Builders of packing lines and small warehouses need a free-turning roller for indoor gravity and push conveyors. The conveyors carry cartons, totes and steel drums. Drums are often left standing on the line for days, and goods are also slid on from the side, so the roller's ends must not catch them. On an uneven line two rollers may carry a whole 300 kg drum.

The roller fits an existing frame. It is clamped by the conveyor's own screws and must brace the two rails apart. Only parts that stand still may touch a rail. It arrives as one unit that stays together when carried upright, and it is replaced whole, never serviced.

The maker is a conveyor-component firm with machining, presswork, welding, plastics moulding, tube and bar cutting, and assembly. Outside suppliers cover castings, rubber, plating, painting and catalogue hardware.

| Item | Target or limit |
|---|---|
| Rails | 280 mm between inner faces; 8.5 mm holes, 60 mm apart |
| Conveyor's screws | M8, reaching 12 mm past the rail's inner face |
| Diameter | 55 mm at most |
| Straight carrying length | 220 mm at least |
| Turning parts to rail | 3 mm at least |
| Load | 1,500 N spread along the roller, moving or standing |
| Sideways push | 150 N |
| Speed of goods | up to 1.5 m/s |
| Easy rolling | a 5 kg carton on three rollers keeps moving on a 4% fall |
| Run-out | 0.5 mm at most |
| Life | 10 years, 12 million loads up to 0.8 m long |
| Surroundings | 0 to 35 °C, carton dust, splashes from mopping |
| Mass | 0.9 kg at most |
| Volume | 100,000 a year |

# The design

**What the drum and the light carton ask**

The drum sets the strength. Drums get set down hard, so I size for 2,000 N instead of 1,500 N, which is 1,000 N at each end. The light carton sets the friction. On a 4% fall, 5 kg pulls with 5 × 9.81 × 0.04 = 2.0 N. Shared by three rollers at a 25 mm radius, that leaves 16 N mm to turn each one.

The frame offers only a screw hole at each end, and the roller must brace the rails. So the axle stands still, clamped between the rails, and a shell turns round it. A spring-loaded axle would drop in faster, but it can't brace anything and its ends are free to tilt.

Plain plastic bushes on the axle would be simplest. With a 12 mm axle and a friction of 0.2, the carton's share and the shell's own weight, about 22 N together, drag with 0.2 × 22 × 6 = 26 N mm. The carton stops. Ball bearings it is.

**The shell**

A PVC tube at the full 55 mm with a 5 mm wall would sag only about 0.4 mm under 1,500 N, so stiffness doesn't rule it out. Drum rims do: a steel edge dragged across plastic scores it. I take welded mild steel tube, E235, zinc-plated, 50 mm outside with a 1.5 mm wall. Bending is slight: 2,000 × 258 / 8 = 64.5 N m, or 24 MPa. A 2 mm wall would resist dents better but adds about 150 g, which breaks the mass limit. A 40 mm tube would leave 2.5 mm between its bore and a 32 mm bearing, too little for a seat, a springy fit and a seal. At 50 mm there is 7.5 mm.

The tube is 258 mm long and ends 11 mm from each rail. That leaves room for a seal and still gives more than the 220 mm of straight length.

**Axle and bearing**

Each bearing's middle is 16 mm from its rail, so the axle sees at most 1,000 × 16 = 16 N m. In the threaded length a 12 mm bar with an M8 hole takes 118 MPa. A 10 mm bar would have 1 mm of wall round the thread and take 276 MPa, and a 15 mm bar would add 140 g and pass the mass limit. So the axle is 12 mm drawn bar, zinc-plated, in free-cutting 11SMnPb30, because most of the work on it is facing, drilling and tapping. It has 15 mm of full thread for the screw's 12.

Clamping matters. With its ends free to turn, the axle would tilt at the bearings by 16,000 × 248 / (2 × 210,000 × 1,018) = 0.0093 rad, or 32 minutes of arc. Clamped to stiff rails it tilts by about 2.

A 6204 bearing, 47 mm outside, would drop straight into the tube. But a welded tube's bore varies by ±0.15 mm, far too much for a bearing seat, and two of them at about 0.11 kg each push the roller past 0.9 kg. A 6001 fits a 12 mm shaft directly, but drawn bar at its upper limit plus zinc is larger than the ground bore. I choose the 6002: 15 × 32 × 9 mm, greased for life, with non-contact seals and C3 clearance. Its 15 mm bore leaves 1.5 mm a side for a moulded sleeve, which takes up the bar's tolerance and holds a cap to the bearing.

At 1,000 N and a dynamic capacity of 5.6 kN, each bearing lasts 5.6³ = 176 million turns. Twelve million loads of 0.8 m need 61 million.

**Filling the gap between bearing and tube**

A pressed steel cup could join the two, but a labyrinth would then be another piece. At 200,000 a year one moulding can do both. The housing is PA6, tough enough to snap and spring. A hub holds the bearing, an outer sleeve holds the tube, and a web and twelve ribs tie them together. The sleeve touches the tube's straight bore only on twelve pads between the ribs, 47.4 mm across. They are therefore 0.25 to 0.55 mm tight over the tube's tolerance, and the sleeve can spring in there. Flats over the ribs stay 0.2 mm clear of a 47 mm bore, so the stiff places don't fight the press fit.

Press fits in plastic relax, so the housing's joints to bearing and tube are also held by shape. A 0.35 mm edge snaps over the bearing's outer ring. The last 7 mm of the tube is swaged inward along a 35 mm arc, onto a neck behind the housing's rim. That locks the housing in, and it drops the tube's edge by 0.7 mm, so goods slide on without catching. The rim curves on down from there.

**Keeping dirt out without drag**

A rubbing lip at a 17 mm radius uses up the carton's whole 16 N mm with just 1 N of drag. So nothing rubs. A standing cap covers the bearing. Its outer ring dips into a groove in the turning housing, and a lip on the housing rises between the cap's two rings. The narrowest gap is 0.63 mm. Water runs round the groove and leaves at the bottom.

The cap is moulded in PP, which takes up hardly any water, so its bore keeps its size. Its sleeve passes through the inner ring to a 0.25 mm bead on six fingers. Once the axle is in, the fingers can fold by only 0.1 mm, and the bead is locked. Three nibs grip the axle lightly. The cap's face stops 0.5 mm short of the rail, so the rails clamp the axle and not the plastic.

**Putting it together**

A bearing is pressed into each housing by its outer ring. The cap's sleeve is then pushed through while the inner ring is supported. Each such cartridge is pressed into the tube until the rim lands on the tube's edge. Before swaging, that ledge is only 0.6 mm wide, so the press must bottom on the steel round it. Both ends are swaged, and the axle is pushed through last and centred.

**Check against the targets**

- Rails and screws: met; 280 mm long, 15 mm of full M8 thread, and 10 mm between rollers at the 60 mm spacing.
- Diameter: met, 50 mm.
- Straight carrying length: met, 244 mm between the swages.
- Turning parts to rail: met; 4.5 mm, and still over 3.5 mm when pushed sideways.
- Load: to be tested. The tube (24 MPa against 235), the bearings (1,000 N against a static 2,850) and the axle's threaded length (118 MPa against about 410) have margin; the axle's end faces have little once the screws' clamping is added to the bending. The cap's sleeve is the weakest place: it bears 1,000 / (12 × 9) = 9 MPa on average, and I estimate peaks near 25 MPa when new. Drums standing for days will make PP creep. How far, at 35 °C, must be worked out before release; if it's too much, the cap needs a stiffer plastic.
- Sideways push: met; 150 N puts about 4 MPa on the cap's shoulder, and PP yields at about 30. Above roughly 30 N, an estimate, the nibs slip and the body floats 0.5 mm until a cap meets its rail.
- Speed: met; 573 rpm, where the bearing allows over 10,000.
- Easy rolling: to be tested; I expect under 10 N mm against the 16 available.
- Run-out: to be tested; it depends on the tube and on twelve pads springing evenly.
- Life: the bearings meet it by calculation; grease and sleeve are to be tested, and the axle's fatigue at its thread is still to be calculated.
- Surroundings: splashes and dust to be tested, as are drag and the cap's toughness at 0 °C and creep at 35 °C.
- Mass: met, about 0.8 kg.
- Volume: not costed; stock bar, mouldings and a tube ordered to its bore tolerance, with the weld bead shaved, suit it.
- Staying together when carried upright: to be tested; I estimate that the nibs hold the axle with over 20 N, against its weight of 2.3 N.

Two points stay open and one trade-off remains. The full load needs stiff rails and tight screws; the buyer has yet to say how stiff and how tight theirs are. At its end face the axle narrows to a ring 11 mm outside and 8.6 mm inside, where 16 N m means 195 MPa, so each screw must pull at least 7.2 kN to keep the joint closed. Together that makes 390 MPa against a yield of about 410, and the edge may bed in, so a smaller chamfer must widen the ring. The sleeve's play on the axle is about 0.2 mm, and I estimate that moulding scatter and zinc could leave as little as 0.03 mm; the first caps must be measured and the mould's core corrected to suit. And the swage can't be opened, so a noisy roller is scrapped whole.

design.py (build123d, millimetres) builds the pieces and their assembly, and ends with product, the parts list, where each made piece names the folder of its shop programs. Its other words: bodies: what moves as one, the first standing still; joins: how the copies of a body hold; joints: a tree, each at 0 in the pose drawn; order: each copy with the way it comes from, and how far; show: about six seconds of the product at work; stands: false if it is held, hung or bolted down; mounted: what a wall, door or bench holds; set: formed after fitting; part_of: the larger machine; carries: the load of its use; yearly: how many are made in a year; spec: the ratings, loads, sizes and flows of such a product; turn: leaves its place by turning.

FILE: design.py
"""Steel gravity conveyor roller, 50 x 280, with a 12 mm shaft tapped M8 at both ends."""
from math import radians, sqrt, tan

from build123d import *


BETWEEN_RAILS = 280
END_PLAY = 0.5  # from each cap to its rail
DRAFT, FINE_DRAFT, SEAT_DRAFT = 1, 0.6, 0.5  # on walls, on ribs, and on seats and bores


# Tube, EN 10305-3 50 x 1.5
TUBE_D, TUBE_WALL = 50, 1.5
BORE_TOLERANCE = 0.15  # either way; the tube is ordered to it, with its weld bead shaved
TUBE_TO_RAIL = 11
SWAGE_L, SWAGE_R = 7, 35  # each end is swaged inward along an arc
TUBE_CHAMFER = 0.2

# Shaft, bright bar 12 h9, with an ISO metric M8 thread for each rail screw
SHAFT_D, SHAFT_CHAMFER = 12, 0.5
THREAD_D, THREAD_PITCH, COUNTERSINK_D = 8, 1.25, 8.6
THREAD_DEPTH, TAP_LEAD = 15, 3  # full thread, and the tap's lead beyond it
TAP_DRILL_D, DRILL_DEPTH, DRILL_POINT = 6.8, 22, 140

# Bearing 6002-2RZ C3, ISO 15
BEARING_BORE, BEARING_D, BEARING_W, BEARING_CORNER = 15, 32, 9, 0.3
INNER_RING_D, SEAL_BORE = 20.4, 21

# Fits, on the diameter; those of drafted seats hold at the bearing's middle
TUBE_PRESS = 0.4  # on the housing's pads, which spring in between its ribs
OUTER_RING_PRESS = 0.08  # light, so that the bearing keeps its clearance
# The cap's seat and bore taper alike, so the sleeve's wall is even and the inner ring presses the bore straight
INNER_RING_PRESS = 0.08
SHAFT_PLAY = 0.3  # as moulded; in the inner ring 0.2 is left, over the bearing's whole width
SHAFT_PRESS = 0.14  # at the cap's nibs, which spring out with their fingers

# Bearing housing; z runs outward from the bearing's outer face
RIM_Z, RIM_TOP, RIM_TOP_D, RIM_ARC = 0.5, 7, 42, 25  # the rim meets the tube's edge at RIM_Z
RIM_LAND = 0.4  # a blunt edge, which stops the housing on the tube's end
HOUSING_END = -14.5
HOUSING_WALL, SLEEVE_WALL = 2, 1.5
SEAT_FLATS = 46.6  # across the flats that keep the tube off the ribs and leave a pad between each two
LEAD_L, LEAD_STEP = 2.5, 0.6  # lead-in for the tube
PAD_RAMP = 1.5  # the pads run out into the neck, which the swage just meets
FLOOR_BORE, FLOOR_LAND, FLOOR_RELIEF = 21, 2, 0.5  # only the land touches the outer ring
SNAP_EDGE, SNAP_Z, SNAP_RAMP_Z = 0.35, 0.3, 3
LIP_BORE, LIP_D, LIP_TOP = 32.6, 34.4, 6
GROOVE_D, GROOVE_Z, GROOVE_FILLET = 40.4, 0, 1
POCKET_FILLET, RIB_FILLET = 0.8, 0.5
HOUSING_RIBS, HOUSING_RIB_T, RIB_STEP = 12, 1.2, 0.5  # ribs and the pockets between them

# Seal cap; z as for the housing
CAP_D, CAP_FACE, CAP_FLAT_D, CAP_CONE, CAP_WALL = 39.4, 11, 21, 20, 1.8
RING_T, ROOT_FILLET = 1.2, 0.5
OUTER_RING_Z = 1.5
MIDDLE_RING_D, MIDDLE_RING_Z = 30, 2.5
SLEEVE_END, SLEEVE_TIP_D = -11, 14.6
BEAD, BEAD_LAND, BEAD_FLANK = 0.25, 0.3, 30  # low enough to strip from the core
BEAD_PLAY = 0.2  # along the axis, so that the bead always springs out behind the inner ring
FINGERS, SLIT_W, SLIT_Z, SLIT_FILLET = 6, 1.2, -6, 0.4  # the sleeve's slit tip, which the shaft locks
NIBS, NIB_Z, NIB_ARC, NIB_RAMP = 3, -10.3, 24, 1  # in the fingers' tips; they hold the shaft lightly
BORE_LEAD, BORE_CHAMFER = 0.5, 0.4
HUB_D = 17
SHOULDER_D = 19.5  # the ribs' ends, which bear on the inner ring
SHOULDER_FILLET = 0.25  # it clears the inner ring's corner
CAP_RIBS, CAP_RIB_T = 6, 1.2

# Worked out
TAP_DEPTH = THREAD_DEPTH + TAP_LEAD
TUBE_R = TUBE_D / 2
TUBE_BORE = TUBE_D - 2 * TUBE_WALL
TUBE_L = BETWEEN_RAILS - 2 * TUBE_TO_RAIL
BEARING_AT = BETWEEN_RAILS / 2 - END_PLAY - CAP_FACE
SWAGE_Z = RIM_Z - SWAGE_L
FLOOR_Z = -BEARING_W - HOUSING_WALL
SLEEVE_R, HUB_R = TUBE_BORE / 2 - SLEEVE_WALL, BEARING_D / 2 + HOUSING_WALL
WEB_Z = GROOVE_Z - HOUSING_WALL
CAP_EDGE_Z = CAP_FACE - (CAP_D - CAP_FLAT_D) / 2 * tan(radians(CAP_CONE))


def swaged(along, depth=0):
    """The tube's radius so far along the swage, and so deep under its outside."""
    return TUBE_R - SWAGE_R + sqrt((SWAGE_R - depth) ** 2 - along**2)


def draft(length, angle=DRAFT):
    return length * tan(radians(angle))


def on_seat(diameter, z):
    """The point at height z on a drafted seat or bore that has this diameter at the bearing's middle."""
    return diameter / 2 + draft(z + BEARING_W / 2, SEAT_DRAFT), z


def corners_at(section, *heights):
    return [v for v in section.vertices() if any(abs(v.Y - z) < 1e-6 for z in heights)]


def make_tube():
    straight = TUBE_L - 2 * SWAGE_L
    with BuildPart() as tube:
        with BuildSketch(Plane.XZ) as section:  # one side of an oval band, cut off at the tube's length
            with Locations((TUBE_R - SWAGE_R, 0)):
                SlotCenterToCenter(straight, 2 * SWAGE_R, rotation=90)
                SlotCenterToCenter(straight, 2 * (SWAGE_R - TUBE_WALL), rotation=90, mode=Mode.SUBTRACT)
            Rectangle(TUBE_D, TUBE_L, align=(Align.MIN, Align.CENTER), mode=Mode.INTERSECT)
            chamfer(corners_at(section, TUBE_L / 2, -TUBE_L / 2), TUBE_CHAMFER)
        revolve(axis=Axis.Z)
    return tube.part


def make_shaft():
    end, drill_r = BETWEEN_RAILS / 2, TAP_DRILL_D / 2
    with BuildPart() as shaft:
        Cylinder(SHAFT_D / 2, BETWEEN_RAILS)
        chamfer(shaft.edges().filter_by(GeomType.CIRCLE), SHAFT_CHAMFER)
        with BuildSketch(Plane.XZ):  # countersink, thread, tap drill and its point
            Polygon((0, end), (0, end - DRILL_DEPTH - drill_r / tan(radians(DRILL_POINT / 2))),
                    (drill_r, end - DRILL_DEPTH), (drill_r, end - TAP_DEPTH), (THREAD_D / 2, end - TAP_DEPTH),
                    (THREAD_D / 2, end - (COUNTERSINK_D - THREAD_D) / 2), (COUNTERSINK_D / 2, end), align=None)
            mirror(about=Plane.XZ)
        revolve(axis=Axis.Z, mode=Mode.SUBTRACT)
    return shaft.part


def rib_pocket():
    """The room between two ribs: deep between hub and sleeve, shallow over the floor."""
    pitch, inner_r = 360 / HOUSING_RIBS, FLOOR_BORE / 2 - HOUSING_WALL
    with BuildPart() as pocket:
        with BuildSketch(Plane.XZ) as section:
            Polygon((inner_r, HOUSING_END), (SLEEVE_R, HOUSING_END), (SLEEVE_R - draft(WEB_Z - HOUSING_END), WEB_Z),
                    (HUB_R, WEB_Z), (HUB_R - draft(WEB_Z - FLOOR_Z), FLOOR_Z), (inner_r, FLOOR_Z), align=None)
            fillet([v for v in corners_at(section, WEB_Z, FLOOR_Z) if v.X > FLOOR_BORE / 2], POCKET_FILLET)
        revolve(axis=Axis.Z, revolution_arc=pitch)
        with BuildSketch(Plane.XY.offset(WEB_Z)):
            with PolarLocations(TUBE_R / 2, 2, angular_range=2 * pitch):
                Rectangle(TUBE_R, HOUSING_RIB_T)
        extrude(amount=HOUSING_END - WEB_Z, taper=FINE_DRAFT, mode=Mode.SUBTRACT)
        fillet([e for e in pocket.edges(Select.NEW) if e.center().Z > HOUSING_END + RIB_FILLET], RIB_FILLET)
    return pocket.part


def make_housing():
    pad_r, seat, floor_r = (TUBE_BORE + TUBE_PRESS) / 2, BEARING_D - OUTER_RING_PRESS, FLOOR_BORE / 2
    land_r, relief_z = BEARING_D / 2 - FLOOR_LAND, -BEARING_W - FLOOR_RELIEF
    waist, neck = (swaged(PAD_RAMP, TUBE_WALL), SWAGE_Z + PAD_RAMP), (swaged(SWAGE_L, TUBE_WALL), RIM_Z)
    rim, tip = (swaged(SWAGE_L), RIM_Z + RIM_LAND), (RIM_TOP_D / 2, RIM_TOP)
    pocket = rib_pocket()
    with BuildPart() as housing:
        with BuildSketch(Plane.XZ) as section:
            with BuildLine():
                RadiusArc(waist, neck, TUBE_WALL - SWAGE_R)  # neck under the swage
                Polyline(neck, (rim[0], RIM_Z), rim)
                RadiusArc(rim, tip, -RIM_ARC)
                Polyline(
                    tip, (GROOVE_D / 2 + draft(RIM_TOP - GROOVE_Z), RIM_TOP), (GROOVE_D / 2, GROOVE_Z),  # water groove
                    (LIP_D / 2 + draft(LIP_TOP - GROOVE_Z), GROOVE_Z), (LIP_D / 2, LIP_TOP),  # labyrinth lip
                    (LIP_BORE / 2 + draft(LIP_TOP - SNAP_RAMP_Z), LIP_TOP), (LIP_BORE / 2, SNAP_RAMP_Z),
                    (BEARING_D / 2 - SNAP_EDGE, SNAP_Z), on_seat(seat, -BEARING_CORNER),  # snap edge
                    on_seat(seat, -BEARING_W),  # housing seat 6002
                    (land_r, -BEARING_W), (land_r - FLOOR_RELIEF, relief_z), (floor_r, relief_z),  # floor
                    (floor_r, FLOOR_Z - RIB_STEP), (SLEEVE_R - RIB_STEP, HOUSING_END),  # the ribs' sloping backs
                    (pad_r - LEAD_STEP, HOUSING_END), (pad_r, HOUSING_END + LEAD_L), (pad_r, SWAGE_Z), waist)  # tube seat
            make_face()
            fillet(corners_at(section, GROOVE_Z), GROOVE_FILLET)
        revolve(axis=Axis.Z)
        with PolarLocations(0, HOUSING_RIBS):
            add(pocket, mode=Mode.SUBTRACT)
        # A flat over each rib; the pads are what is left of the round between them
        with BuildSketch(Plane.XY.offset(HOUSING_END)):
            Circle(TUBE_R)
            RegularPolygon(SEAT_FLATS / 2, HOUSING_RIBS, major_radius=False, rotation=180 / HOUSING_RIBS, mode=Mode.SUBTRACT)
        extrude(amount=WEB_Z - HOUSING_END, mode=Mode.SUBTRACT)
    return housing.part


def finger_slit():
    """The gap between two fingers of the cap's sleeve, rounded at its root."""
    with BuildPart() as slit:
        with BuildSketch(Plane.YZ) as section:
            with Locations((0, SLEEVE_END)):
                Trapezoid(SLIT_W, SLIT_Z - SLEEVE_END, 90 - DRAFT, align=(Align.CENTER, Align.MIN))
            fillet(corners_at(section, SLIT_Z), SLIT_FILLET)
        extrude(amount=HUB_D / 2)
    return slit.part


def make_cap():
    bore, seat, nib_r = SHAFT_D + SHAFT_PLAY, BEARING_BORE + INNER_RING_PRESS, (SHAFT_D - SHAFT_PRESS) / 2
    cap_r, middle_r, back_z = CAP_D / 2, MIDDLE_RING_D / 2, CAP_FACE - CAP_WALL
    mouth, throat = on_seat(bore, CAP_FACE - BORE_CHAMFER), on_seat(bore, SLEEVE_END + BORE_LEAD)
    flank = on_seat(seat, -BEARING_W + BEARING_CORNER - BEAD_PLAY)
    bead_r, bead_z = flank[0] + BEAD, flank[1] - BEAD / tan(radians(BEAD_FLANK))
    slit = finger_slit()

    def under_cone(r):
        return r, back_z - (r - CAP_FLAT_D / 2) * tan(radians(CAP_CONE))

    def ring_wall(r, tip_z, lean):
        """One side of a labyrinth ring, from its root to its tip."""
        root = under_cone(r)
        return [root, (r + lean * draft(root[1] - tip_z), tip_z)]

    with BuildPart() as cap:
        with BuildSketch(Plane.XZ) as section:
            Polygon(
                (mouth[0] + BORE_CHAMFER, CAP_FACE), mouth,  # bore for the 12 mm shaft
                throat, (throat[0] + BORE_LEAD, SLEEVE_END),
                (SLEEVE_TIP_D / 2, SLEEVE_END), (bead_r, bead_z - BEAD_LAND), (bead_r, bead_z),  # snap bead
                flank, on_seat(seat, 0),  # shaft seat 6002
                (HUB_D / 2, 0), (HUB_D / 2 + draft(back_z), back_z), (CAP_FLAT_D / 2, back_z),
                *ring_wall(middle_r - RING_T, MIDDLE_RING_Z, 1), *ring_wall(middle_r, MIDDLE_RING_Z, -1)[::-1],
                *ring_wall(cap_r - RING_T, OUTER_RING_Z, 1), (cap_r - draft(CAP_EDGE_Z - OUTER_RING_Z), OUTER_RING_Z),
                (cap_r, CAP_EDGE_Z), (CAP_FLAT_D / 2, CAP_FACE), align=None)
            roots = [under_cone(r)[1] for r in (middle_r - RING_T, middle_r, cap_r - RING_T)]
            fillet(corners_at(section, back_z, *roots), ROOT_FILLET)
            fillet(min(corners_at(section, 0), key=lambda v: v.X), SHOULDER_FILLET)
        revolve(axis=Axis.Z)
        # Ribs along the sleeve
        rib_r = (SHAFT_D + BEARING_BORE) / 4
        with BuildSketch(Plane.XY.offset(back_z)):
            with PolarLocations((rib_r + SHOULDER_D / 2) / 2, CAP_RIBS):
                Rectangle(SHOULDER_D / 2 - rib_r, CAP_RIB_T)
        extrude(amount=-back_z, taper=FINE_DRAFT)
        fillet(cap.edges(Select.NEW), RIB_FILLET)
        with PolarLocations(0, FINGERS, start_angle=180 / FINGERS):
            add(slit, mode=Mode.SUBTRACT)
        # A nib on every other finger
        for n in range(NIBS):
            with BuildSketch(Plane.XZ.rotated((0, 0, n * 360 / NIBS - NIB_ARC / 2))):
                Polygon((nib_r, NIB_Z), (nib_r + BORE_LEAD, NIB_Z - BORE_LEAD),
                        (nib_r + BORE_LEAD, NIB_Z + NIB_RAMP), align=None)
            revolve(axis=Axis.Z, revolution_arc=NIB_ARC)
    return cap.part


def bearing_ring(bore, outside, seat):
    with BuildPart() as ring:
        with BuildSketch(Plane.XZ) as section:
            Polygon((bore / 2, 0), (outside / 2, 0), (outside / 2, BEARING_W), (bore / 2, BEARING_W), align=None)
            chamfer([v for v in section.vertices() if abs(v.X - seat / 2) < 1e-6], BEARING_CORNER)
        revolve(axis=Axis.Z)
    return ring.part


def make_inner_ring():
    return bearing_ring(BEARING_BORE, INNER_RING_D, BEARING_BORE)


def make_outer_ring():
    """The outer ring, with the balls, cage and seals that it encloses"""
    return bearing_ring(SEAL_BORE, BEARING_D, BEARING_D)


if __name__ == "__main__":
    middle = Location((0, 0, TUBE_R), (0, 90, 0))
    ends = [middle * Rot(turn, 0, 0) * Pos(0, 0, BEARING_AT) for turn in (0, 180)]  # alike
    seats = [end * Pos(0, 0, -BEARING_W) for end in ends]
    housing, cap, outer_ring, inner_ring = make_housing(), make_cap(), make_outer_ring(), make_inner_ring()
    assembly = Compound(children=[
        middle * make_shaft(),  # Shaft-1
        middle * make_tube(),  # Tube-1
        *[end * housing for end in ends],  # Bearing housing
        *[seat * outer_ring for seat in seats],  # Bearing outer ring
        *[seat * inner_ring for seat in seats],  # Bearing inner ring
        *[end * cap for end in ends],  # Seal cap
    ])

RATED_LOAD = 2000
BEARING = "BEARING 6002-2RZ C3"  # sealed, and greased for life
OUTWARD = {1: [1, 0, 0], 2: [-1, 0, 0]}

product = {
    "name": "Steel gravity conveyor roller",
    "yearly": 100000,
    "part_of": "gravity roller conveyor",
    "stands": False,
    "mounted": ["Shaft-1"],  # between the conveyor's rails, by the conveyor's own screws
    "pieces": {
        "Shaft": {"folder": "shaft", "material": "free-cutting steel 11SMnPb30", "finish": "zinc steel"},
        "Tube": {"folder": "tube", "material": "mild steel S235", "finish": "zinc steel", "set": True},
        "Bearing housing": {"folder": "bearing_housing", "material": "PA6", "finish": "black plastic"},
        "Seal cap": {"folder": "seal_cap", "material": "PP", "finish": "#f6be0a plastic"},
        "Bearing outer ring": {"bought": BEARING, "material": "bearing steel 100Cr6", "finish": "steel", "grams": 20},
        "Bearing inner ring": {"bought": BEARING, "material": "bearing steel 100Cr6", "finish": "steel", "grams": 10},
    },
    "bodies": {
        "axle": ["Shaft-1", *[f"{piece}-{n}" for n in OUTWARD for piece in ("Seal cap", "Bearing inner ring")]],
        "shell": ["Tube-1", *[f"{piece}-{n}" for n in OUTWARD for piece in ("Bearing housing", "Bearing outer ring")]],
    },
    "joins": [join for n in OUTWARD for join in (
        [f"Bearing housing-{n}", "Tube-1", "press"],
        ["Tube-1", f"Bearing housing-{n}", "stake"],  # the tube's end is swaged all round into the neck
        [f"Bearing outer ring-{n}", f"Bearing housing-{n}", "press"],
        [f"Bearing outer ring-{n}", f"Bearing housing-{n}", "snap"],
        [f"Seal cap-{n}", f"Bearing inner ring-{n}", "press"],
        [f"Seal cap-{n}", f"Bearing inner ring-{n}", "snap"],
        # Only the nibs are tight; a side push of about 30 N slips them by END_PLAY, until a cap meets its rail
        ["Shaft-1", f"Seal cap-{n}", "press"],
    )],
    "joints": [{"name": "turn", "type": "hinge", "on": "axle", "moves": "shell", "at": [0, 0, TUBE_R], "axis": [1, 0, 0]}],
    "order": [
        *[{"group": f"cartridge {n}", "steps": [
            {"put": [f"Bearing housing-{n}"]},
            {"put": [f"Bearing outer ring-{n}", f"Bearing inner ring-{n}"], "from": way, "travel": 20},
            {"put": [f"Seal cap-{n}"], "from": way, "travel": 25},
        ]} for n, way in OUTWARD.items()],
        {"put": ["Tube-1"]},
        # The rim lands on the straight tube's end, and the press's ram bottoms on the steel round it
        *[{"put": [f"@cartridge {n}"], "from": way, "travel": 20} for n, way in OUTWARD.items()],
        # Both tube ends are swaged before the shaft goes in
        {"put": ["Shaft-1"], "from": OUTWARD[1], "travel": BETWEEN_RAILS + 5},
    ],
    "show": [{"move": {"turn": 1080}, "seconds": 4, "steady": True}, {"move": {"turn": 1440}, "seconds": 2}],
    "carries": [{"on": ["Tube-1"], "newtons": RATED_LOAD}],
    "spec": {
        "size": [BETWEEN_RAILS, TUBE_D, TUBE_D],
        "grams": 800,
        "mates": [
            *[["Shaft-1", f"M{THREAD_D}", [way[0] * BETWEEN_RAILS / 2, 0, TUBE_R], way] for way in OUTWARD.values()],
            ["Bearing housing-1", "housing seat 6002", [BEARING_AT - BEARING_W, 0, TUBE_R], OUTWARD[1]],
            ["Seal cap-1", "shaft seat 6002", [BEARING_AT, 0, TUBE_R], OUTWARD[2]],
        ],
        "loads": [{"on": "Tube-1", "newtons": RATED_LOAD, "way": [0, 0, -1]}],
    },
}
